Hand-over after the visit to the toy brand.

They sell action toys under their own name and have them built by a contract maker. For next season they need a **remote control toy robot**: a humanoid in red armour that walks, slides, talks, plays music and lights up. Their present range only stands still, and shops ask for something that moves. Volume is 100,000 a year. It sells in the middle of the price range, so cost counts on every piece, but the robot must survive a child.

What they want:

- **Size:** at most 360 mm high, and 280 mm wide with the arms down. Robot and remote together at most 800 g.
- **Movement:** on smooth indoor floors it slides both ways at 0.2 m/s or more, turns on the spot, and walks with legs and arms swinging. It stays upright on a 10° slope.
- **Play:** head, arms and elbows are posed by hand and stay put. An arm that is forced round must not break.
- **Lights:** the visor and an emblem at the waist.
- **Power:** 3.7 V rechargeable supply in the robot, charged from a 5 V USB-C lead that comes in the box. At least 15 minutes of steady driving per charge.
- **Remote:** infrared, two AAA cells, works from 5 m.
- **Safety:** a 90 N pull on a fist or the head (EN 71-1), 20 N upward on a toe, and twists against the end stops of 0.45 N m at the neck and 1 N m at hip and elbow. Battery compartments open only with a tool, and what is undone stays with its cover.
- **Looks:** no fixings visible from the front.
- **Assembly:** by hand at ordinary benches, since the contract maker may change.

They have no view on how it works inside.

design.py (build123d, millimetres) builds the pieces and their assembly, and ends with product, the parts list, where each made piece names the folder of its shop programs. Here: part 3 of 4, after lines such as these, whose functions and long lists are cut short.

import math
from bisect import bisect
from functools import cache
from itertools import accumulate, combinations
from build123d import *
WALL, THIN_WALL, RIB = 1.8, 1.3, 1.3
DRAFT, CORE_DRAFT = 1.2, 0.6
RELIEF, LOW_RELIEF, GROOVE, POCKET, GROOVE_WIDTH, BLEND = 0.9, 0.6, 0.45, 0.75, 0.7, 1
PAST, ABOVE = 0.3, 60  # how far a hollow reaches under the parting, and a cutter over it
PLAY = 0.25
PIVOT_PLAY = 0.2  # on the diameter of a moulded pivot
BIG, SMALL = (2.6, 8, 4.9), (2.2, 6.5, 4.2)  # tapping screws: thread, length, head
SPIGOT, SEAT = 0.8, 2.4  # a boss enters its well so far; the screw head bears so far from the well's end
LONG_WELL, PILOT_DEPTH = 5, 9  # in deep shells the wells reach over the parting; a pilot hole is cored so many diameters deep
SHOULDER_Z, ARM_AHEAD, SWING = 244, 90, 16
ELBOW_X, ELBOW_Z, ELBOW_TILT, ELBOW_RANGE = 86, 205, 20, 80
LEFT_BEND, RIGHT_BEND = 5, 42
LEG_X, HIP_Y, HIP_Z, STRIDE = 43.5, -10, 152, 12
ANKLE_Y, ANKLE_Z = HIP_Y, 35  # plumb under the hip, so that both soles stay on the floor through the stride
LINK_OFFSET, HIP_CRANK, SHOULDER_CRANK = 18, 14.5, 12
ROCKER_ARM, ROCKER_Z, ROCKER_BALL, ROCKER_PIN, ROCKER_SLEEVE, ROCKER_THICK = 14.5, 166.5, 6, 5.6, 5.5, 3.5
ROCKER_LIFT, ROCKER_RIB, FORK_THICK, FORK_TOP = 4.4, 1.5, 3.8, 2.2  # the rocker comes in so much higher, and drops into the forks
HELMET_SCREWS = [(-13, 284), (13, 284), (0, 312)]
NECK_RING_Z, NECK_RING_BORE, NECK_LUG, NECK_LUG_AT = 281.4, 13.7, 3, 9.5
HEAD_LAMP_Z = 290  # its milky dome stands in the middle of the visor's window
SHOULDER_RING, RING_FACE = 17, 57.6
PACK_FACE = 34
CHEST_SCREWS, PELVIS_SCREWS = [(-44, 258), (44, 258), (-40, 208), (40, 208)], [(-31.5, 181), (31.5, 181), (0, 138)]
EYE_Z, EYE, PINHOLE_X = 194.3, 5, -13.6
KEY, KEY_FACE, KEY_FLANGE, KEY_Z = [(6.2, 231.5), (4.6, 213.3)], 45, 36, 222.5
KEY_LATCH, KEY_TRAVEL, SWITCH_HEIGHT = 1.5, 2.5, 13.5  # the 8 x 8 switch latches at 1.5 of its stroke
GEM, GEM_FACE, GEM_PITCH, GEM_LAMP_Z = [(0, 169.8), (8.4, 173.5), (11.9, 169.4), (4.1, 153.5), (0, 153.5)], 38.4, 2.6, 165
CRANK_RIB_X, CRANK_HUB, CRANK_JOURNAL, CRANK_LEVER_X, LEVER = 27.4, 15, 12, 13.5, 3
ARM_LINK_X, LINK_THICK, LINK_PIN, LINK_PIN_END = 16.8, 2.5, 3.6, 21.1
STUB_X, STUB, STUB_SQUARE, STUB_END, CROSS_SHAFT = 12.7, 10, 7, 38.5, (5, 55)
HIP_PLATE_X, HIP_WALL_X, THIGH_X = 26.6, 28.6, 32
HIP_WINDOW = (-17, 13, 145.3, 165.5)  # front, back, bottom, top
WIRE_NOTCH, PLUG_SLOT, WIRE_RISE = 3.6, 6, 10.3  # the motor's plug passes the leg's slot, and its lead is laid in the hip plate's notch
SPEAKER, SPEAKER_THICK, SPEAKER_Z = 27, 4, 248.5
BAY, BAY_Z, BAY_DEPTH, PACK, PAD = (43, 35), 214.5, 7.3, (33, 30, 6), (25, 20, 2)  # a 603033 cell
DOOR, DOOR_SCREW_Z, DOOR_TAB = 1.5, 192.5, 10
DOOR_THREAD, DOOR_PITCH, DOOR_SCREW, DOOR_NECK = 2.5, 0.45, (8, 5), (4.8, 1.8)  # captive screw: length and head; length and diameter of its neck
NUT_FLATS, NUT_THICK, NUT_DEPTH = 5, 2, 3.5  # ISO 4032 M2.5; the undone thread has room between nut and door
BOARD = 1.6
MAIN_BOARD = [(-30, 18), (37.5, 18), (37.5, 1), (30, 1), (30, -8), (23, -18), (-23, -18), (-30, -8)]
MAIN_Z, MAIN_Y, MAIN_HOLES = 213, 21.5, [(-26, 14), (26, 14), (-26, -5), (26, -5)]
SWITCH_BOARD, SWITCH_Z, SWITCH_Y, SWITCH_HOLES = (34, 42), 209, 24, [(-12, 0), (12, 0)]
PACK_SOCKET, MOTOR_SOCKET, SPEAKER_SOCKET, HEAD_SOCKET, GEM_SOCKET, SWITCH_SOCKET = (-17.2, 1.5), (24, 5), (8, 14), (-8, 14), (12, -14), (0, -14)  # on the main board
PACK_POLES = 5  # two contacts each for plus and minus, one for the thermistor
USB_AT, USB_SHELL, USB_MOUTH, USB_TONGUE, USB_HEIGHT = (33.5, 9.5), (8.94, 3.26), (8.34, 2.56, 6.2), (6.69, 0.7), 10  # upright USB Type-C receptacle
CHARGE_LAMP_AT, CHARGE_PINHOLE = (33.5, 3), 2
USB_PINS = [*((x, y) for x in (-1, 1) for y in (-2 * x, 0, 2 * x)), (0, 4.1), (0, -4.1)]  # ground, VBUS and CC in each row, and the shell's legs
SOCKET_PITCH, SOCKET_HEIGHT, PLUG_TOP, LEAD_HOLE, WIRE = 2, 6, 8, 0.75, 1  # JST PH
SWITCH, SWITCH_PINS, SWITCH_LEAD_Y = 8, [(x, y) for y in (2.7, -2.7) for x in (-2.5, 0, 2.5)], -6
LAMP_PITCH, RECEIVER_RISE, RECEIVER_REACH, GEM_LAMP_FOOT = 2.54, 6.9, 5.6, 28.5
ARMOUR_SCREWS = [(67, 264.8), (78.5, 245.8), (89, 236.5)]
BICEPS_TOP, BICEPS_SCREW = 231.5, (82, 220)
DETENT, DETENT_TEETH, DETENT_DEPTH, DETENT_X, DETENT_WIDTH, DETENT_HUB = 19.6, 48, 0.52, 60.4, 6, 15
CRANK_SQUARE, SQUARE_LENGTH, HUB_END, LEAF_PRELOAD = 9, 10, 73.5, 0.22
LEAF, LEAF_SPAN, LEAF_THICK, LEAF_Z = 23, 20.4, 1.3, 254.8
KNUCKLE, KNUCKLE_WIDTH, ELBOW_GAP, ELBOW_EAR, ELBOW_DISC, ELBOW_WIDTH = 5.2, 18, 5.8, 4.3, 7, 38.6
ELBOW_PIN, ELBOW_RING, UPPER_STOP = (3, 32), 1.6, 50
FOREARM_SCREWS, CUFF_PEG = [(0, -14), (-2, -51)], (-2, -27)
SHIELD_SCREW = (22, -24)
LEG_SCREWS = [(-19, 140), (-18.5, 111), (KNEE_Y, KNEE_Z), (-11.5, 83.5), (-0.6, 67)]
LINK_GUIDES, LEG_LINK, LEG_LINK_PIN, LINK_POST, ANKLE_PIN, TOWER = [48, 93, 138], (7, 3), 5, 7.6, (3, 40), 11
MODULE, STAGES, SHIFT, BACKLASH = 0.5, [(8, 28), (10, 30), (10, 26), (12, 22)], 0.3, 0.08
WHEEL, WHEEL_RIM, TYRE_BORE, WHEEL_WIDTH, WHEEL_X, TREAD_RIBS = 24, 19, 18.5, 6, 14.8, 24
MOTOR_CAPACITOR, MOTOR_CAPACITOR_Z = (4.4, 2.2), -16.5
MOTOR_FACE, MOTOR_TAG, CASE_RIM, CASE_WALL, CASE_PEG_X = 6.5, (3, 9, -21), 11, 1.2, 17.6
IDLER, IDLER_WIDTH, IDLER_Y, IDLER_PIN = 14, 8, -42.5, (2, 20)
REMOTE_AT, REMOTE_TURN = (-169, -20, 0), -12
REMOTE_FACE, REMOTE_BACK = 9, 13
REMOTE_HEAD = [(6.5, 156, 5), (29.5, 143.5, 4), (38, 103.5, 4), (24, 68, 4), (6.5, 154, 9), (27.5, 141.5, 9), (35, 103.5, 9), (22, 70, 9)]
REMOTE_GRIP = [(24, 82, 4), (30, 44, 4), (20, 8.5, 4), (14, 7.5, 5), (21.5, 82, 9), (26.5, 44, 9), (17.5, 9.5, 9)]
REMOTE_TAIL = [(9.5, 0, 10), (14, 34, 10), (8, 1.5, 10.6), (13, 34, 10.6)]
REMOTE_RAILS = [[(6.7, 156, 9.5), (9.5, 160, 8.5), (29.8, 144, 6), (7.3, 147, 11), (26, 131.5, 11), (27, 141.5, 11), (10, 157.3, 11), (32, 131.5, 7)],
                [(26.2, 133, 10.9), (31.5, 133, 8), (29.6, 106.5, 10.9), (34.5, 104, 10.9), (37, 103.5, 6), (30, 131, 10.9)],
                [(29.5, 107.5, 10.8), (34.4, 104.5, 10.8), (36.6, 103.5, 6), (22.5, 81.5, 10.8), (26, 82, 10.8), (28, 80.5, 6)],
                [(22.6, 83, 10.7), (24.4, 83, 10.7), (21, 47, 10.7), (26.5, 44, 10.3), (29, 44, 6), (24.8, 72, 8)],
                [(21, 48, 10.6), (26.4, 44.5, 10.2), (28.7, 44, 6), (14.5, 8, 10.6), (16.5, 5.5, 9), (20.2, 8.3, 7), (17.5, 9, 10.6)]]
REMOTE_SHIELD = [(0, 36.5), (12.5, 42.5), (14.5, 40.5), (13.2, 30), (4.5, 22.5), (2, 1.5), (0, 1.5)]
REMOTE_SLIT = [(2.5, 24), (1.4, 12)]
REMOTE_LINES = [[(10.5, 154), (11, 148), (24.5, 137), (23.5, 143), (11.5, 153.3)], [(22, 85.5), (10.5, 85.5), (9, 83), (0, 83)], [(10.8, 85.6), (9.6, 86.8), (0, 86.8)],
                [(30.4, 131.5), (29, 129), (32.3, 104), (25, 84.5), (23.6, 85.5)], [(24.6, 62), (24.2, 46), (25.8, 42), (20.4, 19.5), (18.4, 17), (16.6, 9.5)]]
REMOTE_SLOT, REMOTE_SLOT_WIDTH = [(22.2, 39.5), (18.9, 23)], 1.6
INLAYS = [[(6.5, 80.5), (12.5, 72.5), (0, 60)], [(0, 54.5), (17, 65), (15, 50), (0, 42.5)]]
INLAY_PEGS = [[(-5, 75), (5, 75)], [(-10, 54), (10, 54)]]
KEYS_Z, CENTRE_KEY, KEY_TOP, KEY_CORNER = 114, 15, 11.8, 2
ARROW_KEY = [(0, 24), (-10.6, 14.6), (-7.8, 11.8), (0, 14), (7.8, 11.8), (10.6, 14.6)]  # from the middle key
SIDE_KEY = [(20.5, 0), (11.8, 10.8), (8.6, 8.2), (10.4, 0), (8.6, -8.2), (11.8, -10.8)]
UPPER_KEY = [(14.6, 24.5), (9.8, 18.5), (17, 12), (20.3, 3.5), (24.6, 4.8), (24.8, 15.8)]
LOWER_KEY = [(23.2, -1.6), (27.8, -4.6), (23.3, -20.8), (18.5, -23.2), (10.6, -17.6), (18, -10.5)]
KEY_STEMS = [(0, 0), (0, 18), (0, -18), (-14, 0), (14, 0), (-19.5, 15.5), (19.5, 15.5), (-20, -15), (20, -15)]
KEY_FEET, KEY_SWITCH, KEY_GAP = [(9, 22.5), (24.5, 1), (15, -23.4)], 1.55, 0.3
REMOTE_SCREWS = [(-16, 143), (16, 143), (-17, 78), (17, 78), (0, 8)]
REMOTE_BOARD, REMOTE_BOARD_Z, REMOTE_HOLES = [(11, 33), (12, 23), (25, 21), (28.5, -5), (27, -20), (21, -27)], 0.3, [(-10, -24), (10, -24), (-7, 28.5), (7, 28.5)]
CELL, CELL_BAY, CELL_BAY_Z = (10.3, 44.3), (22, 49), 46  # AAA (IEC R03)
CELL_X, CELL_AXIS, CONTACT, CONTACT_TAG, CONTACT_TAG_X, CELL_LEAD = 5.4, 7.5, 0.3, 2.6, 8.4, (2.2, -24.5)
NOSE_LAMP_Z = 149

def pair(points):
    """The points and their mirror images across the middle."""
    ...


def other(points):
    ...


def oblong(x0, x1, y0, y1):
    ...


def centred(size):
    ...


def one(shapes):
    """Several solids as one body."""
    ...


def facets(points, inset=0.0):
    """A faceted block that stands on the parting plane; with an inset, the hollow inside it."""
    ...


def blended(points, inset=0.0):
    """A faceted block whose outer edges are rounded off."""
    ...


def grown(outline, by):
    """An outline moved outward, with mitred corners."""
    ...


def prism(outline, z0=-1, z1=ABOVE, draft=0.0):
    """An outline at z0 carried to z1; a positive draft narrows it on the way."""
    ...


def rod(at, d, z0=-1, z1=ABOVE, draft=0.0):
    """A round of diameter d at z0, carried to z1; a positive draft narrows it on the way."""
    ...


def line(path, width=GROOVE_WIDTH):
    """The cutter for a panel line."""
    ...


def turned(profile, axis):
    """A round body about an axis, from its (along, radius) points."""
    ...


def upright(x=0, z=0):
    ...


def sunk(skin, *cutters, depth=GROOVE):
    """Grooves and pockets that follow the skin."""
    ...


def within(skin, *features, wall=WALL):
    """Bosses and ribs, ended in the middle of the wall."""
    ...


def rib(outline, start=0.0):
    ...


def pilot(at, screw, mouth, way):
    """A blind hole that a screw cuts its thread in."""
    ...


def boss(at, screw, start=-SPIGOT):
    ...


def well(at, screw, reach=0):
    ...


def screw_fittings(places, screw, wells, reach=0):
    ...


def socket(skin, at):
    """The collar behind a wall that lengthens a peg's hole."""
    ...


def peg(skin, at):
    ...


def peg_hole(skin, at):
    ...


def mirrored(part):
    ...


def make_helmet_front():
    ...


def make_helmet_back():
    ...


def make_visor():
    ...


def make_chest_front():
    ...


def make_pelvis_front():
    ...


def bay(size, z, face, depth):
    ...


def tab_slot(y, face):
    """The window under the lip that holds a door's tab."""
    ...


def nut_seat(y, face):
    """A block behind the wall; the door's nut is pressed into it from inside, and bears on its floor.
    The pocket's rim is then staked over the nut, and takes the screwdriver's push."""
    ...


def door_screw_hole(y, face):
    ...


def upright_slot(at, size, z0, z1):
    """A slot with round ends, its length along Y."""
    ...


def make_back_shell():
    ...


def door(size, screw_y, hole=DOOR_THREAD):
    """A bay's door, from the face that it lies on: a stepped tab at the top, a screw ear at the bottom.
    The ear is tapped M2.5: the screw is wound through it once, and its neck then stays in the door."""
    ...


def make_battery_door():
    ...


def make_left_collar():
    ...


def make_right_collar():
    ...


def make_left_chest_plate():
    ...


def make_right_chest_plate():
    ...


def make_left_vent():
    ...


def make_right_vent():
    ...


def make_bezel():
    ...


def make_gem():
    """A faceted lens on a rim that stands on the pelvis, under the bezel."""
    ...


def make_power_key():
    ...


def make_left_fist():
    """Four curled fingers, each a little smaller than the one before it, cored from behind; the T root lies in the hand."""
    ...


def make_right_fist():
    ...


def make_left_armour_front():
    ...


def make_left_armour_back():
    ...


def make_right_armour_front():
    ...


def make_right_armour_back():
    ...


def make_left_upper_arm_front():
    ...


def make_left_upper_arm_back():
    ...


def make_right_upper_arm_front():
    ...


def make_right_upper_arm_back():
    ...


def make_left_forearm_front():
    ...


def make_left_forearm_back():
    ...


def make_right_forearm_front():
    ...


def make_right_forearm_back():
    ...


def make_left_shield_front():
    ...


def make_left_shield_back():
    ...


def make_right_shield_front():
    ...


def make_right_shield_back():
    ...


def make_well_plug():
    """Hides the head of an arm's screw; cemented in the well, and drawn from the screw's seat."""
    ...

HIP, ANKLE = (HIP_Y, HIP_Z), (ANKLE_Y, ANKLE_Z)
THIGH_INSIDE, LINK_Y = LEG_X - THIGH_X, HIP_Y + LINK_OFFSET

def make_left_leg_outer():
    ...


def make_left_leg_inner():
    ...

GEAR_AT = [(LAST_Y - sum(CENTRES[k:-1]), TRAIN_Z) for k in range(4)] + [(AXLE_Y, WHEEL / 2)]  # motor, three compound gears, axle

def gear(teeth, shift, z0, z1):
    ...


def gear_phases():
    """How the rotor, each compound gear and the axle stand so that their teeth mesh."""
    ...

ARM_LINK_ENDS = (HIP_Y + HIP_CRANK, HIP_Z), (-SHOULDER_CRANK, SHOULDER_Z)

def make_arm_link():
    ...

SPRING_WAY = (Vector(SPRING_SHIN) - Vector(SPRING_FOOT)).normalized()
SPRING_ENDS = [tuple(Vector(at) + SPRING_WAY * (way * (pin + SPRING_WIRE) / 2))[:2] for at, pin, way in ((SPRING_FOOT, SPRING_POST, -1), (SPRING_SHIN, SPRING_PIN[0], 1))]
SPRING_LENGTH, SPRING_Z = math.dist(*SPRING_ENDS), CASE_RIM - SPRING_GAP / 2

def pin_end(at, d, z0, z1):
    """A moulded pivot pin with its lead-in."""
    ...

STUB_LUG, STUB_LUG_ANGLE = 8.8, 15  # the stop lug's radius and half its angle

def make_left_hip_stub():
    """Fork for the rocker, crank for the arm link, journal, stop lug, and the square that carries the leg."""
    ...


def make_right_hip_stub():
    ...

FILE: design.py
def hip_plate_cores():
    """The stub's bore with the curved slot for its lug, and the hollow of the link's post."""
    half, anchor = STUB_LUG_ANGLE + STRIDE + 0.4, (LINK_Y, HIP_Z)
    slot = Solid.make_cylinder(STUB_LUG + PLAY, 3.1, Plane((*HIP, HIP_PLATE_X), x_dir=Vector(1, 0).rotate(Axis.Z, -half)), 2 * half)
    return [rod(HIP, STUB + PIVOT_PLAY, THIGH_X, HIP_PLATE_X, -CORE_DRAFT), slot, rod(anchor, LINK_POST - 4, HIP_PLATE_X, LEG_X - 4, CORE_DRAFT), rod(anchor, 2, LEG_X - 5, LEG_X + 2.5, CORE_DRAFT)]


@cache
def make_left_hip_plate():
    """Fills the window in the pelvis, which its cut corners lead it into: the stub's bearing, its stop slot, the leg link's post and an open notch for the leads."""
    front, back, bottom, top = HIP_WINDOW
    anchor, link_face, face = (LINK_Y, HIP_Z), LEG_X - LEG_LINK[1] / 2 - 0.3, HIP_WALL_X + 2.2
    with BuildPart() as plate:
        with BuildSketch(Plane.XY.offset(HIP_PLATE_X)) as flange:
            Polygon(*oblong(front - 1.2, back + 1.2, bottom - 0.4, top + 2), align=None)
            chamfer(flange.vertices(), 2.5)
        extrude(amount=HIP_WALL_X - HIP_PLATE_X, taper=DRAFT)
        with BuildSketch(Plane.XY.offset(HIP_WALL_X)) as spigot:
            Polygon(*oblong(front + 0.1, back - 0.1, bottom + 0.2, top - 0.2), align=None)
            chamfer(spigot.vertices(), 1.5)
        extrude(amount=face - HIP_WALL_X, taper=DRAFT)
        add([rod(HIP, STUB + 2.7, HIP_WALL_X, THIGH_X - 0.3, DRAFT), rod(anchor, LINK_POST, link_face, HIP_WALL_X, -CORE_DRAFT), rod(anchor, LINK_POST + 1.8, face, face + 0.9, 45), pin_end(anchor, LEG_LINK_PIN, link_face, LEG_X + 4.5)])
        notch = prism(oblong(HIP_Y - WIRE_NOTCH / 2, HIP_Y + WIRE_NOTCH / 2, HIP_Z + WIRE_RISE - WIRE_NOTCH / 2, top + 3), HIP_PLATE_X, THIGH_X, -DRAFT)
        add([*hip_plate_cores(), notch], mode=Mode.SUBTRACT)
    return plate.part


def make_right_hip_plate():
    return mirrored(make_left_hip_plate())


def make_rocker():
    """A flat beam, widest at its hollow spindle, with a slice of a ball at each end; the spindle lies along Z."""
    root, neck, ends = (3, 6.5), (ROCKER_ARM - 1.6, 2), (-ROCKER_SLEEVE - 3.4, ROCKER_SLEEVE + ROCKER_LIFT + 3.4)
    with BuildPart() as rocker:
        with BuildSketch():
            Polygon(*pair([*((x, -y) for x, y in (root, neck)), neck, root]), align=None)
        extrude(amount=ROCKER_THICK / 2, both=True, taper=DRAFT)
        for end in ends:
            shoulder = math.copysign(ROCKER_SLEEVE, end)
            add([rod((0, 0), ROCKER_PIN + 2, 0, shoulder, CORE_DRAFT), pin_end((0, 0), ROCKER_PIN, shoulder, end)])
        slice_angle = math.degrees(math.asin((ROCKER_THICK - 0.1) / ROCKER_BALL))
        with Locations((-ROCKER_ARM, 0, 0), (ROCKER_ARM, 0, 0)):
            Sphere(ROCKER_BALL / 2, -slice_angle, slice_angle, rotation=(0, 0, 90))
        add([rod((0, 0), 2.2, 0, end, -CORE_DRAFT) for end in ends], mode=Mode.SUBTRACT)
    return rocker.part


CRANK_END = DETENT_X + SQUARE_LENGTH


def crank_cores():
    return [rod((0, 0), CRANK_HUB - 4, CRANK_LEVER_X, 52, 1), rod((0, 0), 6, 51, DETENT_X - 2.5, 1), rod((0, 0), 4, 57, DETENT_X + 0.6, 1)]


def crank_square(play):
    """It runs on under the arm's outer bearing; its corners are turned off to the journal."""
    side, root = CRANK_SQUARE + play, DETENT_X - (play > 0)
    return prism(centred((side, side)), CRANK_END, root, -CORE_DRAFT) & rod((0, 0), CRANK_JOURNAL - 0.3 + play, CRANK_END, root, -CORE_DRAFT)


@cache
def make_left_crank():
    """Lever with the arm link's pin, hollow shaft, journal, and the square for the detent wheel."""
    pin, face, shoulder = (-SHOULDER_CRANK, 0), CRANK_LEVER_X + LEVER, RING_FACE - WALL - 0.3
    with BuildPart() as crank:
        with BuildSketch(Plane.XY.offset(CRANK_LEVER_X)):
            Circle(CRANK_HUB / 2 + 0.8)
            Polygon((-3, -6.5), (-3, 6.5), (pin[0], 3), (pin[0], -3), align=None)
            with Locations(pin):
                Circle(3)
        extrude(amount=LEVER, taper=DRAFT)
        add([rod(pin, 5, face, ARM_LINK_X - 0.1), pin_end(pin, LINK_PIN, face, LINK_PIN_END)])
        add([rod((0, 0), CRANK_HUB + 0.1, face, shoulder, CORE_DRAFT), rod((0, 0), CRANK_JOURNAL + 0.05, shoulder, DETENT_X, CORE_DRAFT), crank_square(0)])
        add([*crank_cores(), pilot((0, 0), BIG, CRANK_END, -1)], mode=Mode.SUBTRACT)
    return crank.part


def make_right_crank():
    return mirrored(make_left_crank())


def make_detent_wheel():
    """Clicks of 7.5 degrees, which hold 130 mN m; the arm held out asks 30. The hub runs on into the upper arm, and carries it."""
    hub_end, flat = HUB_END - DETENT_X, CRANK_SQUARE / 2
    with BuildPart() as wheel:
        with BuildSketch():
            Polygon(*(Vector(DETENT / 2 - DETENT_DEPTH * (k % 2 == 0), 0).rotate(Axis.Z, 180 * k / DETENT_TEETH) for k in range(2 * DETENT_TEETH)), align=None)
        extrude(amount=DETENT_WIDTH)
        add(rod((0, 0), DETENT_HUB + 0.1, DETENT_WIDTH, hub_end, CORE_DRAFT))
        add([prism(oblong(flat + 1.8, flat + 3, -2, 2), 0, DETENT_WIDTH - 2, 1).rotate(Axis.Z, 90 * k) for k in range(4)], mode=Mode.SUBTRACT)
        add([Pos(0, 0, -DETENT_X) * crank_square(0.1), rod((0, 0), BIG[0] + 0.3), rod((0, 0), BIG[2] + 4, SQUARE_LENGTH + 1.4, ABOVE, -DRAFT)], mode=Mode.SUBTRACT)
    return wheel.part


def make_leaf():
    """The detent's spring; drawn unbent, so that its nose stands in the wheel by the preload."""
    nose = LEAF_Z - SHOULDER_Z - DETENT / 2 + DETENT_DEPTH + LEAF_PRELOAD
    with BuildPart() as leaf:
        with BuildSketch():
            Polygon((-LEAF / 2, 0), (-1.6, 0), (-0.15, -nose), (0.15, -nose), (1.6, 0), (LEAF / 2, 0), (LEAF / 2, LEAF_THICK), (-LEAF / 2, LEAF_THICK), align=None)
        extrude(amount=DETENT_WIDTH / 2, both=True, taper=CORE_DRAFT)
    return leaf.part


# Remote

@cache
def remote_skin(inset, back=False):
    depth = REMOTE_BACK / REMOTE_FACE if back else 1
    return one([blended([(x, y, h * depth) for x, y, h in pair(block)], inset) for block in (REMOTE_HEAD, REMOTE_GRIP)] + [blended(block, inset) for block in (pair(REMOTE_TAIL), REMOTE_RAILS[0], other(REMOTE_RAILS[0]))])


def key_outlines(grow):
    """The eight keys round the middle one, and the middle one last."""
    turned_over = [(x, -y) for x, y in ARROW_KEY]
    keys = [ARROW_KEY, turned_over, *(side(key) for key in (SIDE_KEY, UPPER_KEY, LOWER_KEY) for side in (list, other))]
    faces = [Face(Wire.make_polygon([(x, KEYS_Z + y) for x, y in grown(key, grow)])) for key in keys]
    return [face.fillet_2d(KEY_CORNER + grow, face.vertices()) for face in faces] + [Face(Wire.make_circle(CENTRE_KEY / 2 + grow, Plane((0, KEYS_Z, 0))))]


def key_prisms(grow, z0, z1):
    return [Solid.extrude(face.moved(Pos(0, 0, z0)), (0, 0, z1 - z0)) for face in key_outlines(grow)]


def remote_rails():
    return [facets(side(rail)) for rail in REMOTE_RAILS[1:] for side in (list, other)]


def nose_port():
    """The seat of the 5 mm infrared lamp."""
    return turned([(NOSE_LAMP_Z - 1.5, 2), (NOSE_LAMP_Z + 0.5, 2), (NOSE_LAMP_Z + 0.5, 2.55), (158, 2.55)], upright())


def nose_ribs():
    """The lamp's flange lies between them."""
    return [rib(oblong(-4, 4, y, y + RIB - 0.1)) for y in (NOSE_LAMP_Z - RIB, NOSE_LAMP_Z + 1.1)]


def remote_top_holes():
    return [*key_prisms(PLAY, REMOTE_FACE - WALL - 0.2, 15), *(peg_hole(remote_skin, at) for pegs in INLAY_PEGS for at in pegs)]


def make_remote_top():
    skin = remote_skin
    outer = lambda inset: one([skin(inset), *(facets(side(rail), inset) for rail in REMOTE_RAILS[1:] for side in (list, other))])
    with BuildPart() as top:
        add([skin(0), *remote_rails()])
        add(prism(pair(REMOTE_SHIELD), REMOTE_FACE - 1, REMOTE_TAIL[2][2] + 0.7))
        add(prism(pair(REMOTE_SLIT), REMOTE_TAIL[2][2] - 0.1), mode=Mode.SUBTRACT)
        add(sunk(outer, *(line(side(path)) for path in REMOTE_LINES for side in (list, other)), *(line(side(REMOTE_SLOT), REMOTE_SLOT_WIDTH) for side in (list, other))), mode=Mode.SUBTRACT)
        add([prism(grown(pair(inlay), 0.15), REMOTE_FACE - GROOVE) for inlay in INLAYS], mode=Mode.SUBTRACT)
        add(skin(WALL), mode=Mode.SUBTRACT)
        posts = [boss((x, KEYS_Z + y), SMALL, REMOTE_BOARD_Z + BOARD) for x, y in REMOTE_HOLES]
        add(within(skin, *posts, *nose_ribs(), *(socket(skin, at) for pegs in INLAY_PEGS for at in pegs), *screw_fittings(REMOTE_SCREWS, SMALL, False)))
        add([nose_port(), *remote_top_holes()], mode=Mode.SUBTRACT)
    return top.part


REMOTE_DOOR_SCREW_Z = CELL_BAY_Z - CELL_BAY[1] / 2 - 4.5
CELL_BAY_DEPTH = CELL[0] + 0.4


def contact_slots():
    """The tags of the contacts are pressed through the floor."""
    half, ends = CONTACT_TAG / 2 - 0.02, [(CELL_BAY_Z + way * CELL_BAY[1] / 2, way) for way in (1, -1)]
    return [prism(oblong(x - half, x + half, y, y - way * CONTACT), 0, 3) for x in (-CONTACT_TAG_X, CONTACT_TAG_X) for y, way in ends]


def remote_bottom_holes():
    return [bay(CELL_BAY, CELL_BAY_Z, REMOTE_BACK, CELL_BAY_DEPTH), *contact_slots(), door_screw_hole(REMOTE_DOOR_SCREW_Z, REMOTE_BACK), *(well(at, SMALL) for at in REMOTE_SCREWS)]


def make_remote_bottom():
    skin = lambda inset: remote_skin(inset, True)
    x, y = CELL_BAY[0] / 2 + 1.4, CELL_BAY[1] / 2 + 1.4
    with BuildPart() as bottom:
        add([skin(0), *remote_rails()])
        add(skin(WALL), mode=Mode.SUBTRACT)
        bay_walls = rib(oblong(-x, x, CELL_BAY_Z - y, CELL_BAY_Z + y), REMOTE_BACK - CELL_BAY_DEPTH - 1.4)
        add(within(skin, bay_walls, nut_seat(REMOTE_DOOR_SCREW_Z, REMOTE_BACK), *nose_ribs(), *screw_fittings(REMOTE_SCREWS, SMALL, True)))
        add([nose_port(), tab_slot(CELL_BAY_Z + CELL_BAY[1] / 2, REMOTE_BACK), *remote_bottom_holes()], mode=Mode.SUBTRACT)
    return bottom.part


def make_remote_door():
    return door(CELL_BAY, REMOTE_DOOR_SCREW_Z - CELL_BAY_Z)


KEY_WEB = REMOTE_FACE - WALL - 0.1


def make_keypad():
    """Nine hollow keys on one web, which stands on the board; a stem under each stands just over its switch."""
    with BuildPart() as pad:
        add(prism([(x, KEYS_Z + y) for x, y in pair([(18, 25.5), (26.5, 17), (29.3, -5), (24.5, -23), (14, -25), (13, -20.5), (7, -20.5), (5, -26)])], KEY_WEB, KEY_WEB - 0.8))
        add(key_prisms(0, KEY_WEB, KEY_TOP))
        fillet(pad.edges().group_by(Axis.Z)[-1], 0.7)
        add(key_prisms(-THIN_WALL, KEY_WEB - 1, KEY_TOP - 1.8), mode=Mode.SUBTRACT)
        add([rod((x, KEYS_Z + y), 3, REMOTE_BOARD_Z + BOARD + KEY_SWITCH + KEY_GAP, KEY_TOP - 1) for x, y in KEY_STEMS])
        add([rod((x, KEYS_Z + y), 2.2, REMOTE_BOARD_Z + BOARD, KEY_WEB - 0.4, -DRAFT) for x, y in pair(KEY_FEET)])
    return pad.part


INLAY_FLOOR = REMOTE_FACE - GROOVE + 0.02


def inlay(k):
    with BuildPart() as plate:
        add(prism(pair(INLAYS[k]), INLAY_FLOOR, INLAY_FLOOR + THIN_WALL, 15))
        add([peg(remote_skin, at) & prism(centred((80, 200)), 0, INLAY_FLOOR) for at in INLAY_PEGS[k]])
    return plate.part


def make_upper_inlay():
    return inlay(0)


def make_lower_inlay():
    return inlay(1)


# Circuit boards, bare; most of their parts stand on +Z

def pin_row(at, count, pitch=SOCKET_PITCH):
    return [(at[0] + (k - (count - 1) / 2) * pitch, at[1]) for k in range(count)]


def bare_board(outline, screw_holes, lead_holes):
    with BuildPart() as board:
        with BuildSketch() as plan:
            Polygon(*outline, align=None)
            fillet(plan.vertices(), 1)
            with Locations(*screw_holes):
                Circle(SMALL[0] / 2 + 0.1, mode=Mode.SUBTRACT)
            with Locations(*lead_holes):
                Circle(LEAD_HOLE / 2, mode=Mode.SUBTRACT)
        extrude(amount=BOARD, dir=(0, 0, 1))
    return board.part


PAIR_SOCKETS = [*pair([MOTOR_SOCKET])[:2], SPEAKER_SOCKET, HEAD_SOCKET, GEM_SOCKET]
SWITCH_AT, RECEIVER_AT, PILOT_AT = (0, KEY_Z - SWITCH_Z), (0, EYE_Z - SWITCH_Z), (PINHOLE_X, EYE_Z - SWITCH_Z)
USB_HOLES = [(USB_AT[0] + x, USB_AT[1] + y) for x, y in USB_PINS]
RECEIVER_PINS = pin_row((0, RECEIVER_AT[1] + RECEIVER_REACH), 3, LAMP_PITCH)[::-1]


def make_main_board():
    pack_pins = [(PACK_SOCKET[0], y) for y, _ in pin_row(PACK_SOCKET[::-1], PACK_POLES)]
    return bare_board(MAIN_BOARD, MAIN_HOLES, [*pack_pins, *USB_HOLES, *pin_row(CHARGE_LAMP_AT, 2, LAMP_PITCH), *pin_row(SWITCH_SOCKET, 4), *(pin for at in PAIR_SOCKETS for pin in pin_row(at, 2))])


def make_switch_board():
    switch_pins = [(x, SWITCH_AT[1] + y) for x, y in SWITCH_PINS]
    return bare_board(centred(SWITCH_BOARD), SWITCH_HOLES, [*switch_pins, *RECEIVER_PINS, *pin_row((0, SWITCH_LEAD_Y), 4)])


def make_remote_board():
    return bare_board(pair(REMOTE_BOARD), REMOTE_HOLES, pair([CELL_LEAD]))


# Bought parts

def round_part(profile):
    """From its (radius, height) points."""
    with BuildPart() as part:
        with BuildSketch(Plane.XZ):
            Polygon((0, profile[0][1]), *profile, (0, profile[-1][1]), align=None)
        revolve(axis=Axis.Z)
    return part.part


@cache
def make_screw(size):
    d, long, head = size
    with BuildPart() as screw:
        add(round_part([(0.1 * d, -long), (d / 2, 0.8 * d - long), (d / 2, 0), (head / 2, 0), (head / 2, 0.48 * d), (head / 3, 0.83 * d)]))
        with BuildSketch(Plane.XY.offset(0.83 * d)):
            Rectangle(d, 0.5)
            Rectangle(0.5, d)
        extrude(amount=-0.45 * d, mode=Mode.SUBTRACT)
    return screw.part


@cache
def make_door_screw():
    (long, head), (neck, waist), r = DOOR_SCREW, DOOR_NECK, DOOR_THREAD / 2
    with BuildPart() as screw:
        add(round_part([(r - 0.3, -long), (r, 0.3 - long), (r, -neck), (waist / 2, -neck), (waist / 2, 0), (head / 2, 0), (head / 2, 0.9), (head / 3, 2)]))
        with BuildSketch(Plane.XY.offset(2)):
            Rectangle(2.6, 0.5)
            Rectangle(0.5, 2.6)
        extrude(amount=-1.2, mode=Mode.SUBTRACT)
    return screw.part


@cache
def make_nut():
    with BuildPart() as nut:
        with BuildSketch():
            RegularPolygon(NUT_FLATS / 2, 6, major_radius=False)
            Circle(DOOR_THREAD / 2, mode=Mode.SUBTRACT)
        extrude(amount=NUT_THICK)
    return nut.part


@cache
def make_pin(d, long):
    return round_part([(d / 2 - 0.2, 0), (d / 2, 0.2), (d / 2, long - 0.2), (d / 2 - 0.2, long)])


@cache
def make_ring(bore, cord):
    with BuildPart() as ring:
        Torus((bore + cord) / 2, cord / 2)
    return ring.part


def dome(d, height):
    with BuildPart() as lens:
        add(round_part([(d / 2 + 0.4, 0), (d / 2 + 0.4, 1), (d / 2, 1), (d / 2, height - d / 2)]))
        with Locations((0, 0, height - d / 2)):
            Sphere(d / 2, arc_size1=0, align=(Align.CENTER, Align.CENTER, Align.MIN))
    return lens.part


def leads(places, long):
    return [prism(oblong(x - 0.25, x + 0.25, y - 0.25, y + 0.25), 0, -long) for x, y in places]


@cache
def make_lamp(d):
    with BuildPart() as lamp:
        add([dome(d, 1.72 * d), *leads(pin_row((0, 0), 2, LAMP_PITCH), 4)])
    return lamp.part


def make_receiver():
    """TSOP382: 5 x 6.95 x 4.8 over its lens; the leads leave at the top and are bent back to the board."""
    places = pin_row((0, RECEIVER_REACH), 3, LAMP_PITCH)
    with BuildPart() as receiver:
        add([prism(oblong(-2.5, 2.5, -2.5, 4.45), -1.1, 1.7), *leads(places, RECEIVER_RISE + BOARD + 1)])
        add([prism(oblong(x - 0.25, x + 0.25, 3.5, y + 0.25), 0, 0.3) for x, y in places])
        with Locations((0, 0, 1.7)):
            Sphere(2)
    return receiver.part


def make_motor():
    """Size 130: can, bearing bosses and solder tags."""
    with BuildPart() as motor:
        with BuildSketch():
            Circle(10)
            Rectangle(20, 15, mode=Mode.INTERSECT)
        extrude(amount=-25)
        add([rod((0, 0), 10, -25, -27), rod((0, 0), 6, 0, 1.6), *(prism(oblong(x - 1, x + 1, 7, MOTOR_TAG[1]), MOTOR_TAG[2] - 0.2, MOTOR_TAG[2] + 0.2) for x in (-MOTOR_TAG[0], MOTOR_TAG[0]))])
        add(rod((0, 0), 2.05, -24, 2), mode=Mode.SUBTRACT)
    return motor.part


def make_motor_capacitor():
    """A ceramic disc that lies on the can, its leads soldered across the tags."""
    (d, thick), (x, top, tag) = MOTOR_CAPACITOR, MOTOR_TAG
    with BuildPart() as capacitor:
        add(turned([(7.55, d / 2 - 0.5), (8, d / 2), (7.1 + thick, d / 2), (7.55 + thick, d / 2 - 0.5)], upright(0, MOTOR_CAPACITOR_Z)))
        for way in (1, -1):
            with BuildSketch(Plane.XZ.offset(0.2 - top)):
                Polygon(*((way * u, v) for u, v in ((x - 0.3, tag + 0.2), (x + 0.3, tag + 0.2), (1.3, MOTOR_CAPACITOR_Z), (0.7, MOTOR_CAPACITOR_Z))), align=None)
            extrude(amount=0.5, dir=(0, -1, 0))
    return capacitor.part


def make_rotor():
    """The motor's shaft with the pinion that it comes with."""
    with BuildPart() as rotor:
        add([rod((0, 0), 2, -23.9, 9.5), gear(STAGES[0][0], SHIFT, 5.3, 9.5)])
    return rotor.part


def make_speaker():
    return round_part([(SPEAKER / 4, 0), (SPEAKER / 4, 1.2), (SPEAKER / 2 - 2, 1.2), (SPEAKER / 2, 2), (SPEAKER / 2, SPEAKER_THICK), (SPEAKER / 2 - 1.5, SPEAKER_THICK), (SPEAKER / 5, SPEAKER_THICK - 1.2)])


def make_pack():
    with BuildPart() as pack:
        Box(*PACK, align=(Align.CENTER, Align.CENTER, Align.MIN))
        fillet(pack.edges().filter_by(Axis.X), 2)
    return pack.part


def make_pad():
    """Drawn unsqueezed; the pack presses it in by 35%."""
    with BuildPart() as pad:
        Box(*PAD, align=(Align.CENTER, Align.CENTER, Align.MAX))
    return pad.part


def socket_plan(count, inset):
    half = (SOCKET_PITCH * count + 1.9) / 2 - inset
    return oblong(-half, half, inset - 2.8, 1.7 - inset)


def plug_key(z0):
    return prism(oblong(-0.5, 0.5, 1, 1.7), z0, SOCKET_HEIGHT)


@cache
def make_socket(count):
    with BuildPart() as header:
        add([prism(socket_plan(count, 0), 0, SOCKET_HEIGHT), *leads(pin_row((0, 0), count), 3.4)])
        add([prism(socket_plan(count, 0.5), 1.2), plug_key(2)], mode=Mode.SUBTRACT)
    return header.part


@cache
def make_plug(count):
    with BuildPart() as plug:
        add([prism(socket_plan(count, 0.49), 1.2, SOCKET_HEIGHT), plug_key(2), prism(socket_plan(count, 0), SOCKET_HEIGHT, PLUG_TOP)])
    return plug.part


def make_charging_socket():
    floor = USB_HEIGHT - USB_MOUTH[2]
    with BuildPart() as receptacle:
        add([upright_slot((0, 0), USB_SHELL, 0, USB_HEIGHT), *leads(USB_PINS, 2.4)])
        add(upright_slot((0, 0), USB_MOUTH, floor, ABOVE), mode=Mode.SUBTRACT)
        add(prism(centred(USB_TONGUE[::-1]), floor, USB_HEIGHT - 1.5))
    return receptacle.part


def make_switch_body():
    with BuildPart() as body:
        add([prism(centred((SWITCH, SWITCH)), 0, SWITCH), *leads(SWITCH_PINS, 3)])
        add(prism(centred((3.1, 3.1)), 2), mode=Mode.SUBTRACT)
    return body.part


def make_switch_plunger():
    with BuildPart() as plunger:
        add(prism(centred((3, 3)), 2.5 + KEY_TRAVEL, SWITCH_HEIGHT))
    return plunger.part


@cache
def make_cell():
    return round_part([(CELL[0] / 2, 0), (CELL[0] / 2, CELL[1] - 0.8), (1.85, CELL[1] - 0.8), (1.85, CELL[1])])


def contact(x0, x1, tags, posts):
    """A plate at the end of the bay, with its tags; each post is a button or a conical spring as fitted."""
    floor = REMOTE_BACK - CELL_BAY_DEPTH
    with BuildPart() as plate:
        add(prism(oblong(x0, x1, 0, CONTACT), floor, CELL_AXIS + 2.3))
        add([prism(oblong(x - CONTACT_TAG / 2, x + CONTACT_TAG / 2, 0, CONTACT), -1.5, floor) for x in tags])
        add([turned([(CONTACT, 2.2), (height, 1.5)], upright(x, CELL_AXIS)) for x, height in posts])
    return plate.part


CELL_STARTS = 0.8, 2.8  # from the bay's lower end to the pip of one cell and the base of the other


def make_plus_contact():
    return contact(-10.5, -1, [-CONTACT_TAG_X], [(-CELL_X, CELL_STARTS[0])])


def make_minus_contact():
    return contact(1, 10.5, [CONTACT_TAG_X], [(CELL_X, CELL_STARTS[1])])


def make_bridge_contact():
    return contact(-10.5, 10.5, [-CONTACT_TAG_X, CONTACT_TAG_X], [(x, CELL_BAY[1] - CELL[1] - start) for x, start in zip((CELL_X, -CELL_X), CELL_STARTS)])


# Where the pieces stand

FRONT = Location(Plane.XZ)  # a front half, its outside toward -y
BACK = Rot(0, 0, 180) * FRONT

TO_LEFT = Location(Plane.YZ)  # a side half, its outside toward +x
TO_RIGHT = Rot(0, 0, 180) * TO_LEFT
LEFT, RIGHT = 1, -1
SIDE = {LEFT: TO_LEFT, RIGHT: TO_RIGHT}
BEND = {LEFT: LEFT_BEND, RIGHT: RIGHT_BEND}
ELBOW = {s: Pos(s * ELBOW_X, 0, ELBOW_Z) * Rot(0, -s * ELBOW_TILT, 0) for s in SIDE}
WRIST_SIDE = {s: ELBOW[s] * Rot(-BEND[s], 0, 0) for s in SIDE}
SHOULDER = {s: SIDE[s] * Pos(0, SHOULDER_Z) for s in SIDE}
STUB_AT = {s: SIDE[s] * Pos(s * HIP_Y, HIP_Z) for s in SIDE}
LEG = {s: Pos(s * LEG_X, 0, 0) for s in SIDE}
DRIVE = {s: LEG[s] * TO_LEFT for s in SIDE}
TRAIN = [{s: DRIVE[s] * Pos(*at) * Rot(0, 0, angle) for s in SIDE} for at, angle in zip(GEAR_AT, gear_phases())]
HUBS = [TRAIN[-1][s] * Rot(turn, 0, 0) * Pos(0, 0, WHEEL_X) for s in SIDE for turn in (0, 180)]
LEG_LINK_ENDS = (LINK_Y, ANKLE_Z), (LINK_Y, HIP_Z)
SPRING = {s: DRIVE[s] * Plane((*SPRING_ENDS[0], SPRING_Z), x_dir=SPRING_WAY.cross(Vector(0, 0, 1)), z_dir=SPRING_WAY).location for s in SIDE}
MAIN = FRONT * Pos(0, MAIN_Z, -MAIN_Y)
PANEL = FRONT * Pos(0, SWITCH_Z, SWITCH_Y)
SOCKETS = [MAIN * Pos(*at, BOARD) for at in PAIR_SOCKETS]
PACK_HEADER = MAIN * Pos(*PACK_SOCKET) * Rot(180, 0, 90)
WIDE_SOCKET = MAIN * Pos(*SWITCH_SOCKET, BOARD)
PACK_X, PACK_Z = (PACK[0] - BAY[0]) / 2 + 0.3, BAY_Z + (PACK[1] - BAY[1]) / 2
REMOTE = Pos(REMOTE_AT) * Rot(0, 0, REMOTE_TURN)
KEYS = REMOTE * FRONT * Pos(0, KEYS_Z, REMOTE_BOARD_Z)
CELLS = REMOTE * BACK * Pos(0, CELL_BAY_Z - CELL_BAY[1] / 2)


def spanning(ends, x, thick):
    """A link between its two pins, its middle plane at x."""
    (y0, z0), (y1, z1) = ends
    return TO_LEFT * Pos(y0, z0, x - thick / 2) * Rot(0, 0, math.degrees(math.atan2(y0 - y1, z1 - z0)))


def in_wells(half, places, side=RIGHT, reach=0):
    return [half * Pos(-side * x, y, SEAT - reach) for x, y in places]


# Pieces, joints, wires and steps that both sides have

HAND_NAME = {LEFT: "left", RIGHT: "right"}
X, Y, Z = Vector(1, 0, 0), Vector(0, 1, 0), Vector(0, 0, 1)
RED, BLACK, GREY, BLUE, NATURAL = "#d8141a plastic", "#1c1c1e plastic", "#808084 plastic", "#143278 translucent plastic", "#ecebe2 plastic"


def copies(name, count, side=LEFT):
    """The left side has the first numbers."""
    return [f"{name}-{k + 1 + count * (side == RIGHT)}" for k in range(count)]


def copy(name, side):
    return copies(name, 1, side)[0]


def handed(side, *names):
    return [f"{HAND_NAME[side].capitalize()} {name}-1" for name in names]


def named(side, name):
    return f"{HAND_NAME[side]} {name}"


def made(material, finish, *names, both=()):
    names = [*names, *(named(side, name).capitalize() for name in both for side in SIDE)]
    return {name: {"folder": name.lower().replace(" ", "_"), "material": material, "finish": finish} for name in names}


def bought(what, finish, material, **grams):
    return {name.replace("_", " "): {"bought": what, "finish": finish, "material": material, "grams": mass} for name, mass in grams.items()}


def halves(*names):
    return [f"{name} {half}" for name in names for half in ("front", "back")]


def side_bodies(s):
    bodies = {
        "leg": [*handed(s, "leg outer", "leg inner", "hip trim", "hip stub"), copy("Stub screw", s), copy("Ankle pin", s), copy("Spring pin", s), *copies("Leg screw", len(LEG_SCREWS), s)],
        "foot": [*handed(s, "foot outer", "foot inner"), *(copy(name, s) for name in ("Gear case", "Gear cover", "Motor", "Motor capacitor", "Ankle spring", "Short gear pin", "Idler pin")),
                 *(c for name in ("Foot screw", "Gear case screw", "Long gear pin") for c in copies(name, 2, s))],
        "axle": [copy("Axle", s), copy("Output gear", s), *copies("Wheel", 2, s), *copies("Tyre", 2, s)],
        "crank": [*handed(s, "crank"), copy("Detent wheel", s), copy("Detent screw", s)],
        "upper arm": [*handed(s, *halves("armour", "upper arm")), *(copy(name, s) for name in ("Leaf", "Elbow pin", "Upper arm screw")), *copies("Armour screw", 3, s), *copies("Elbow ring", 2, s), *copies("Well plug", 6, s)[:4]],
        "forearm": [*handed(s, *halves("forearm", "shield"), "fist"), copy("Shield screw", s), *copies("Forearm screw", 2, s), *copies("Well plug", 6, s)[4:]],
        **{name.lower(): [copy(name, s)] for name in ("Leg link", "Arm link", "Rotor", "First gear", "Second gear", "Third gear", "Idler")}}
    return {named(s, name): members for name, members in bodies.items()}


def side_joins(s):
    return [
        *([trim, "Chest front-1", "glue"] for trim in handed(s, "collar", "vent", "chest plate")),
        [*handed(s, "hip trim", "leg outer"), "glue"], [copy("Motor capacitor", s), copy("Motor", s), "solder"],
        *([*handed(s, f"shield {half}", f"forearm {half}"), "glue"] for half in ("front", "back")),
        *([plug, *handed(s, f"{shell} back"), "glue"] for plug, shell in zip(copies("Well plug", 6, s), ("armour", "armour", "armour", "upper arm", "forearm", "shield"))),
        *([hub, copy("Axle", s), "press"] for hub in (copy("Output gear", s), *copies("Wheel", 2, s))),
        *([tyre, wheel, "press"] for tyre, wheel in zip(copies("Tyre", 2, s), copies("Wheel", 2, s)))]


def side_joints(s):
    def hinge(name, on, moves, at, axis=X, **more):
        return {"name": named(s, name), "type": "hinge", "on": on if on == "torso" else named(s, on), "moves": named(s, moves), "at": at, "axis": axis, **more}

    leg_x, link_x, stride = s * LEG_X, s * (ARM_LINK_X + LINK_THICK / 2), [-STRIDE, STRIDE]
    return [
        hinge("hip", "torso", "leg", (s * HIP_WALL_X, *HIP), range=stride),  # the ankle springs centre it; the geared wheels on the floor move it
        hinge("ankle", "leg", "foot", (leg_x, *ANKLE), range=stride),
        hinge("leg link", "torso", "leg link", (leg_x, *LEG_LINK_ENDS[1]), range=stride),
        hinge("arm link", "leg", "arm link", (link_x, *ARM_LINK_ENDS[0]), range=[-SWING, SWING]),
        hinge("arm swing", "torso", "crank", (s * RING_FACE, 0, SHOULDER_Z), range=[-SWING, SWING]),
        # Posed between hanging and held out, it has no stop: a forced arm clicks on all round.
        hinge("shoulder", "crank", "upper arm", (s * DETENT_X, 0, SHOULDER_Z), -X, holds_by=[copy("Leaf", s), copy("Detent wheel", s)]),
        hinge("elbow", "upper arm", "forearm", ELBOW[s].position, -ELBOW[s].x_axis.direction, range=[-BEND[s], ELBOW_RANGE - BEND[s]], holds_by=[copies("Elbow ring", 2, s)[0], *handed(s, "forearm front")]),
        *(hinge(name, "foot", name, (leg_x, *at)) for name, at in zip(("rotor", "first gear", "second gear", "third gear", "axle"), GEAR_AT)),
        hinge("idler", "foot", "idler", (leg_x, IDLER_Y, IDLER / 2))]


def side_stops(s):
    return [
        *({"joint": named(s, "hip"), "at": end, "between": handed(s, "hip stub", "hip plate")} for end in (-STRIDE, STRIDE)),
        *({"joint": named(s, "elbow"), "at": end - BEND[s], "between": handed(s, f"forearm {half}", f"upper arm {half}")} for end, half in ((0, "back"), (ELBOW_RANGE, "front")))]


def side_loops(s):
    return [
        {"between": [named(s, "leg link"), named(s, "foot")], "at": (s * LEG_X, *LEG_LINK_ENDS[0]), "axis": X},
        {"between": [named(s, "arm link"), named(s, "crank")], "at": (s * (ARM_LINK_X + LINK_THICK / 2), *ARM_LINK_ENDS[1]), "axis": X}]


def side_couples(s):
    train = "Rotor", "First gear", "Second gear", "Third gear", "Output gear"
    return [{"follows": named(s, fast.lower()), "drive": named(s, "axle" if slow == train[-1] else slow.lower()), "ratio": -wheel / pinion, "between": [copy(fast, s), copy(slow, s)]}
            for fast, slow, (pinion, wheel) in reversed([*zip(train, train[1:], STAGES)])]


def wire(pole, *stations):
    colour = {1: "red", -1: "black"}.get(pole, pole)
    return {"d": WIRE, "finish": f"{colour} plastic", "through": [[body, Vector(at), Vector(way).normalized()] for body, at, way in stations]}


def plug_pin(socket, x):
    """Where a wire goes into a plug, and which way."""
    return "torso", (socket * Pos(x, 0, PLUG_TOP)).position, -socket.z_axis.direction


def motor_wire(s, pole):
    """From the motor's tag past the ankle, up the leg between its bosses, through the hip plate's notch to the main board."""
    foot, leg, gap = named(s, "foot"), named(s, "leg"), 0.6 * pole
    tag = (DRIVE[s] * Pos(*GEAR_AT[0], MOTOR_FACE) * Pos(pole * MOTOR_TAG[0], *MOTOR_TAG[1:])).position
    x, socket, z = s * LEG_X, SOCKETS[s == RIGHT], HIP_Z + WIRE_RISE + gap
    return wire(pole, (foot, tag, Z), (foot, (tag.X + 2, -16 + gap, 34), (0.5, 0, 1)), (leg, (x - 5, -13.5 + gap, 50), Z), (leg, (x + gap, -19, 83), Z),
                (leg, (x + gap, -11.8, 108), (0, 0.3, 1)), (leg, (x + gap, -11.5, 138), Z), (leg, (x + s * (3 + gap), HIP_Y, 155), Z),
                (leg, (s * (THIGH_X + 6), HIP_Y, z), -s * X), ("torso", (s * (HIP_PLATE_X + 0.8), HIP_Y, z), -s * X),
                ("torso", (s * (23.6 + gap), HIP_Y, 168), Z), ("torso", (socket.position.X + s * 0.6 + pole, HIP_Y + 6, socket.position.Z - 14), Z), plug_pin(socket, pole))


def torso_wires(pole):
    speaker, head, gem = SOCKETS[2:]
    lamp_x, inner = pole * LAMP_PITCH / 2, PACK_FACE - WALL - SPEAKER_THICK
    return [
        wire(pole, ("torso", (SPEAKER_SOCKET[0] + pole, inner + 1.2, SPEAKER_Z - 5), -Y), ("torso", (SPEAKER_SOCKET[0] + pole, 10, SPEAKER_Z - 6), -Y), ("torso", (SPEAKER_SOCKET[0] + pole, 3, 234), -Z), plug_pin(speaker, pole)),
        wire(pole, ("torso", (lamp_x, 0, HEAD_LAMP_Z - 4), -Z), ("torso", (lamp_x, 0, 262), -Z), ("torso", (HEAD_SOCKET[0] + pole, 0, 238), -Z), plug_pin(head, pole)),
        wire(pole, ("torso", (lamp_x, 4 - GEM_LAMP_FOOT, GEM_LAMP_Z), Y), ("torso", (5 + lamp_x, -20.3 - 0.6 * pole, GEM_LAMP_Z + 1.5), X), ("torso", (10 + 0.6 * pole, -20, 174), Z), ("torso", (GEM_SOCKET[0] + pole, -6, 192), (0, 1, 1)), plug_pin(gem, pole))]


def pack_wire(colour, k):
    """From the pack's edge along the free strip of the bay into its plug."""
    pin, edge = plug_pin(PACK_HEADER, (k - (PACK_POLES - 1) / 2) * SOCKET_PITCH), -PACK_X - PACK[0] / 2
    z = pin[1].Z
    return wire(colour, ("torso", (edge, PACK_FACE - 3.8, z - 12), -X), ("torso", (edge - 1.2 - 1.2 * k, PACK_FACE - 1.4, z - 5), Z), pin)


def switch_wire(colour, x):
    return wire(colour, ("torso", (x, BOARD - SWITCH_Y, SWITCH_Z + SWITCH_LEAD_Y), Y), ("torso", (x, -6, SWITCH_Z + 6), Y), plug_pin(WIDE_SOCKET, x))


def cell_wire(pole):
    """With a loop of slack, so that the open shells lie side by side while it is soldered."""
    tag, hole = CELLS * Pos(-pole * CONTACT_TAG_X, CONTACT, -1), KEYS * Pos(pole * CELL_LEAD[0], CELL_LEAD[1])
    way = [((17, -2, 40), Z), ((13.5, -2, 66), -pole * REMOTE.x_axis.direction), ((10, -2, 48), -Z), ((6.5, -2, 32), -pole * REMOTE.x_axis.direction), ((3, -2, 68), Z), ((CELL_LEAD[0], 4.5, 84), Z)]
    return wire(pole, ("torso", tag.position, Z), *(("torso", (REMOTE * Pos(pole * x, y, z)).position, heading) for (x, y, z), heading in way), ("torso", hole.position, hole.z_axis.direction))


def put(what, way=None, travel=40):
    step = {"put": [what] if isinstance(what, str) else what}
    if way is None:
        return step
    return {**step, "path": way} if isinstance(way, list) else {**step, "from": way, "travel": travel}


def group(name, *steps):
    return {"group": name, "steps": list(steps)}


def leg_steps(s):
    out, wheels = s * X, list(zip(copies("Wheel", 2, s), copies("Tyre", 2, s), (X, -X)))
    foot_and_link = [put("@" + named(s, "foot"), out, 70), put(copy("Leg link", s), out)]
    return [
        group(named(s, "axle"), put(copy("Axle", s)), put(copy("Output gear", s), X)),
        *(group(wheel.lower(), put(wheel), put(tyre, -way, 10)) for wheel, tyre, way in wheels),
        group(named(s, "motor"), put([copy("Motor", s), copy("Rotor", s)]), put(copy("Motor capacitor", s), Z, 10)),
        group(named(s, "foot"), put(copy("Gear case", s)), put("@" + named(s, "motor"), -X), put([copy("Short gear pin", s), *copies("Long gear pin", 2, s)], X),
              put("@" + named(s, "axle"), X), *(put(copy(name, s), X) for name in ("Third gear", "Second gear", "First gear", "Ankle spring", "Gear cover")), put(copies("Gear case screw", 2, s), X),
              *(put("@" + wheel.lower(), way) for wheel, _, way in wheels), put(handed(s, "foot inner"), -out), put(copy("Idler pin", s), out), put(copy("Idler", s), out),
              put(handed(s, "foot outer"), out), put(copies("Foot screw", 2, s), -out)),
        group(named(s, "hip"), put(handed(s, "hip stub")), put(handed(s, "hip plate"), out)),
        group(named(s, "leg"), put(handed(s, "leg inner")), put("@" + named(s, "hip"), -out), put(copy("Stub screw", s), out), *foot_and_link[::-s], put(copy("Ankle pin", s), out, 60), put(copy("Spring pin", s), out, 60),
              put(handed(s, "leg outer"), out), put(copies("Leg screw", len(LEG_SCREWS), s), -out), put(handed(s, "hip trim"), out, 10))]


def arm_steps(s):
    rear, pin = WRIST_SIDE[s].y_axis.direction, ELBOW[s].x_axis.direction
    return [
        group(named(s, "crank"), put(handed(s, "crank")), put(copy("Detent wheel", s), s * X), put(copy("Detent screw", s), s * X)),
        group(named(s, "arm"), put(handed(s, "forearm back")), put(handed(s, "fist"), -rear), put(copy("Elbow pin", s), -rear), put(handed(s, "forearm front"), -rear), put(copies("Forearm screw", 2, s), rear),
              put(handed(s, "shield back"), rear), put(handed(s, "shield front"), -rear), put(copy("Shield screw", s), rear), put(copies("Well plug", 6, s)[4:], rear),
              *(put(ring, end * pin, 8) for ring, end in zip(copies("Elbow ring", 2, s), SIDE)),
              put(handed(s, "upper arm back"), Y), put(handed(s, "upper arm front"), [-0.9 * Y, 30 * (ELBOW[s].z_axis.direction - Y)]), put(copy("Upper arm screw", s), Y),
              put("@" + named(s, "crank"), -s * X, 20), put(handed(s, "armour back"), Y), put(copy("Leaf", s), -Y), put(handed(s, "armour front"), -Y), put(copies("Armour screw", 3, s), Y), put(copies("Well plug", 6, s)[:4], Y))]


def remote_steps():
    """Nut and contacts go into the open bottom shell, and the leads are soldered before it is laid on the top."""
    rear = REMOTE.y_axis.direction
    return [
        group("cell bay", put("Remote bottom-1"), put("Door nut-2", -rear, 20), put(["Plus contact-1", "Minus contact-1", "Bridge contact-1"], rear)),
        group("remote", put("Remote top-1"), put(["Upper inlay-1", "Lower inlay-1"], -rear), put("Keypad-1", rear), put("Remote board-1", rear), put(copies("Remote board screw", 4), rear),
              put("Infrared lamp-1", rear), put("@cell bay", rear), put(copies("Remote screw", 5), rear),
              put(copies("Cell", 2), rear), put("Remote door-1", [-1.3 * Z, 20 * rear]), put("Door screw-2", rear))]


if __name__ == "__main__":
    big, small = make_screw(BIG), make_screw(SMALL)
    assembly = Compound(children=[
        FRONT * make_helmet_front(),  # Helmet front-1
        BACK * make_helmet_back(),  # Helmet back-1
        FRONT * make_visor(),  # Visor-1
        *[at * small for at in in_wells(BACK, HELMET_SCREWS, reach=LONG_WELL)],  # Helmet screw
        Pos(0, 0, NECK_RING_Z) * make_ring(10, 2),  # Neck ring-1
        Pos(0, 0, HEAD_LAMP_Z) * make_lamp(5),  # Head lamp-1
        FRONT * make_chest_front(),  # Chest front-1
        FRONT * make_pelvis_front(),  # Pelvis front-1
        BACK * make_back_shell(),  # Back shell-1
        *[at * big for at in in_wells(BACK, CHEST_SCREWS + PELVIS_SCREWS, reach=LONG_WELL)],  # Torso screw
        BACK * Pos(0, BAY_Z, PACK_FACE) * make_battery_door(),  # Battery door-1
        BACK * Pos(0, DOOR_SCREW_Z, PACK_FACE + DOOR) * make_door_screw(),  # Door screw-1
        BACK * Pos(0, DOOR_SCREW_Z, PACK_FACE - NUT_DEPTH - NUT_THICK) * make_nut(),  # Door nut-1
        FRONT * make_left_collar(),  # Left collar-1
        FRONT * make_right_collar(),  # Right collar-1
        FRONT * make_left_vent(),  # Left vent-1
        FRONT * make_right_vent(),  # Right vent-1
        FRONT * make_left_chest_plate(),  # Left chest plate-1
        FRONT * make_right_chest_plate(),  # Right chest plate-1
        FRONT * make_bezel(),  # Bezel-1
        FRONT * make_gem(),  # Gem-1
        FRONT * Pos(0, GEM_LAMP_Z, GEM_LAMP_FOOT) * make_lamp(3),  # Gem lamp-1
        FRONT * make_power_key(),  # Power key-1
        PANEL * Pos(0, 0, -BOARD) * make_switch_board(),  # Switch board-1
        PANEL * Pos(*SWITCH_AT) * make_switch_body(),  # Power switch-1
        PANEL * Pos(*SWITCH_AT) * make_switch_plunger(),  # Switch plunger-1
        PANEL * Pos(*RECEIVER_AT, RECEIVER_RISE) * make_receiver(),  # Receiver-1
        *[PANEL * Pos(*at, -BOARD) * Rot(180, 0, 0) * small for at in SWITCH_HOLES],  # Switch board screw
        MAIN * make_main_board(),  # Main board-1
        *[MAIN * Pos(*at, BOARD) * small for at in MAIN_HOLES],  # Main board screw
        *[at * make_socket(2) for at in SOCKETS],  # Socket
        *[at * make_plug(2) for at in SOCKETS],  # Plug
        WIDE_SOCKET * make_socket(4),  # Wide socket-1
        WIDE_SOCKET * make_plug(4),  # Wide plug-1
        PACK_HEADER * make_socket(PACK_POLES),  # Pack socket-1
        PACK_HEADER * make_plug(PACK_POLES),  # Pack plug-1
        MAIN * Pos(*USB_AT) * Rot(180, 0, 0) * make_charging_socket(),  # Charging socket-1
        MAIN * Pos(*CHARGE_LAMP_AT) * Rot(180, 0, 0) * make_lamp(3),  # Charge lamp-1
        BACK * Pos(0, SPEAKER_Z, PACK_FACE - WALL - SPEAKER_THICK) * make_speaker(),  # Speaker-1
        BACK * Pos(PACK_X, PACK_Z, PACK_FACE - BAY_DEPTH) * make_pack(),  # Battery pack-1
        BACK * Pos(PACK_X, PACK_Z, PACK_FACE) * make_pad(),  # Foam pad-1
        Pos(0, HIP_Y, ROCKER_Z) * make_rocker(),  # Rocker-1
        STUB_AT[LEFT] * Pos(0, 0, -CROSS_SHAFT[1] / 2) * make_pin(*CROSS_SHAFT),  # Cross shaft-1
        STUB_AT[LEFT] * make_left_hip_stub(),  # Left hip stub-1
        STUB_AT[RIGHT] * make_right_hip_stub(),  # Right hip stub-1
        *[STUB_AT[s] * Pos(0, 0, STUB_END + 1.6) * big for s in SIDE],  # Stub screw
        TO_LEFT * make_left_hip_plate(),  # Left hip plate-1
        TO_RIGHT * make_right_hip_plate(),  # Right hip plate-1
        *[spanning(ARM_LINK_ENDS, s * (ARM_LINK_X + LINK_THICK / 2), LINK_THICK) * make_arm_link() for s in SIDE],  # Arm link
        SHOULDER[LEFT] * make_left_crank(),  # Left crank-1
        SHOULDER[RIGHT] * make_right_crank(),  # Right crank-1
        *[SHOULDER[s] * Pos(0, 0, DETENT_X) * make_detent_wheel() for s in SIDE],  # Detent wheel
        *[SHOULDER[s] * Pos(0, 0, CRANK_END + 1.4) * big for s in SIDE],  # Detent screw
        *[SIDE[s] * Pos(0, LEAF_Z, DETENT_X + DETENT_WIDTH / 2) * make_leaf() for s in SIDE],  # Leaf
        FRONT * make_left_armour_front(),  # Left armour front-1
        BACK * make_left_armour_back(),  # Left armour back-1
        FRONT * make_right_armour_front(),  # Right armour front-1
        BACK * make_right_armour_back(),  # Right armour back-1
        *[at * small for s in SIDE for at in in_wells(BACK, ARMOUR_SCREWS, s)],  # Armour screw
        FRONT * make_left_upper_arm_front(),  # Left upper arm front-1
        BACK * make_left_upper_arm_back(),  # Left upper arm back-1
        FRONT * make_right_upper_arm_front(),  # Right upper arm front-1
        BACK * make_right_upper_arm_back(),  # Right upper arm back-1
        *[at * small for s in SIDE for at in in_wells(BACK, [BICEPS_SCREW], s)],  # Upper arm screw
        *[ELBOW[s] * TO_LEFT * Pos(0, 0, -ELBOW_PIN[1] / 2) * make_pin(*ELBOW_PIN) for s in SIDE],  # Elbow pin
        *[ELBOW[s] * SIDE[end] * Pos(0, 0, (KNUCKLE_WIDTH + ELBOW_RING) / 2) * make_ring(3, 2) for s in SIDE for end in SIDE],  # Elbow ring
        WRIST_SIDE[LEFT] * FRONT * make_left_forearm_front(),  # Left forearm front-1
        WRIST_SIDE[LEFT] * BACK * make_left_forearm_back(),  # Left forearm back-1
        WRIST_SIDE[RIGHT] * FRONT * make_right_forearm_front(),  # Right forearm front-1
        WRIST_SIDE[RIGHT] * BACK * make_right_forearm_back(),  # Right forearm back-1
        *[at * small for s in SIDE for at in in_wells(WRIST_SIDE[s] * BACK, FOREARM_SCREWS, s)],  # Forearm screw
        WRIST_SIDE[LEFT] * FRONT * make_left_shield_front(),  # Left shield front-1
        WRIST_SIDE[LEFT] * BACK * make_left_shield_back(),  # Left shield back-1
        WRIST_SIDE[RIGHT] * FRONT * make_right_shield_front(),  # Right shield front-1
        WRIST_SIDE[RIGHT] * BACK * make_right_shield_back(),  # Right shield back-1
        *[at * small for s in SIDE for at in in_wells(WRIST_SIDE[s] * BACK, [SHIELD_SCREW], s)],  # Shield screw
        *[at * make_well_plug() for s in SIDE for at in in_wells(BACK, [*ARMOUR_SCREWS, BICEPS_SCREW], s) + in_wells(WRIST_SIDE[s] * BACK, [FOREARM_SCREWS[1], SHIELD_SCREW], s)],  # Well plug
        WRIST_SIDE[LEFT] * FRONT * make_left_fist(),  # Left fist-1
        WRIST_SIDE[RIGHT] * FRONT * make_right_fist(),  # Right fist-1
        LEG[LEFT] * TO_LEFT * make_left_leg_outer(),  # Left leg outer-1
        LEG[LEFT] * TO_RIGHT * make_left_leg_inner(),  # Left leg inner-1
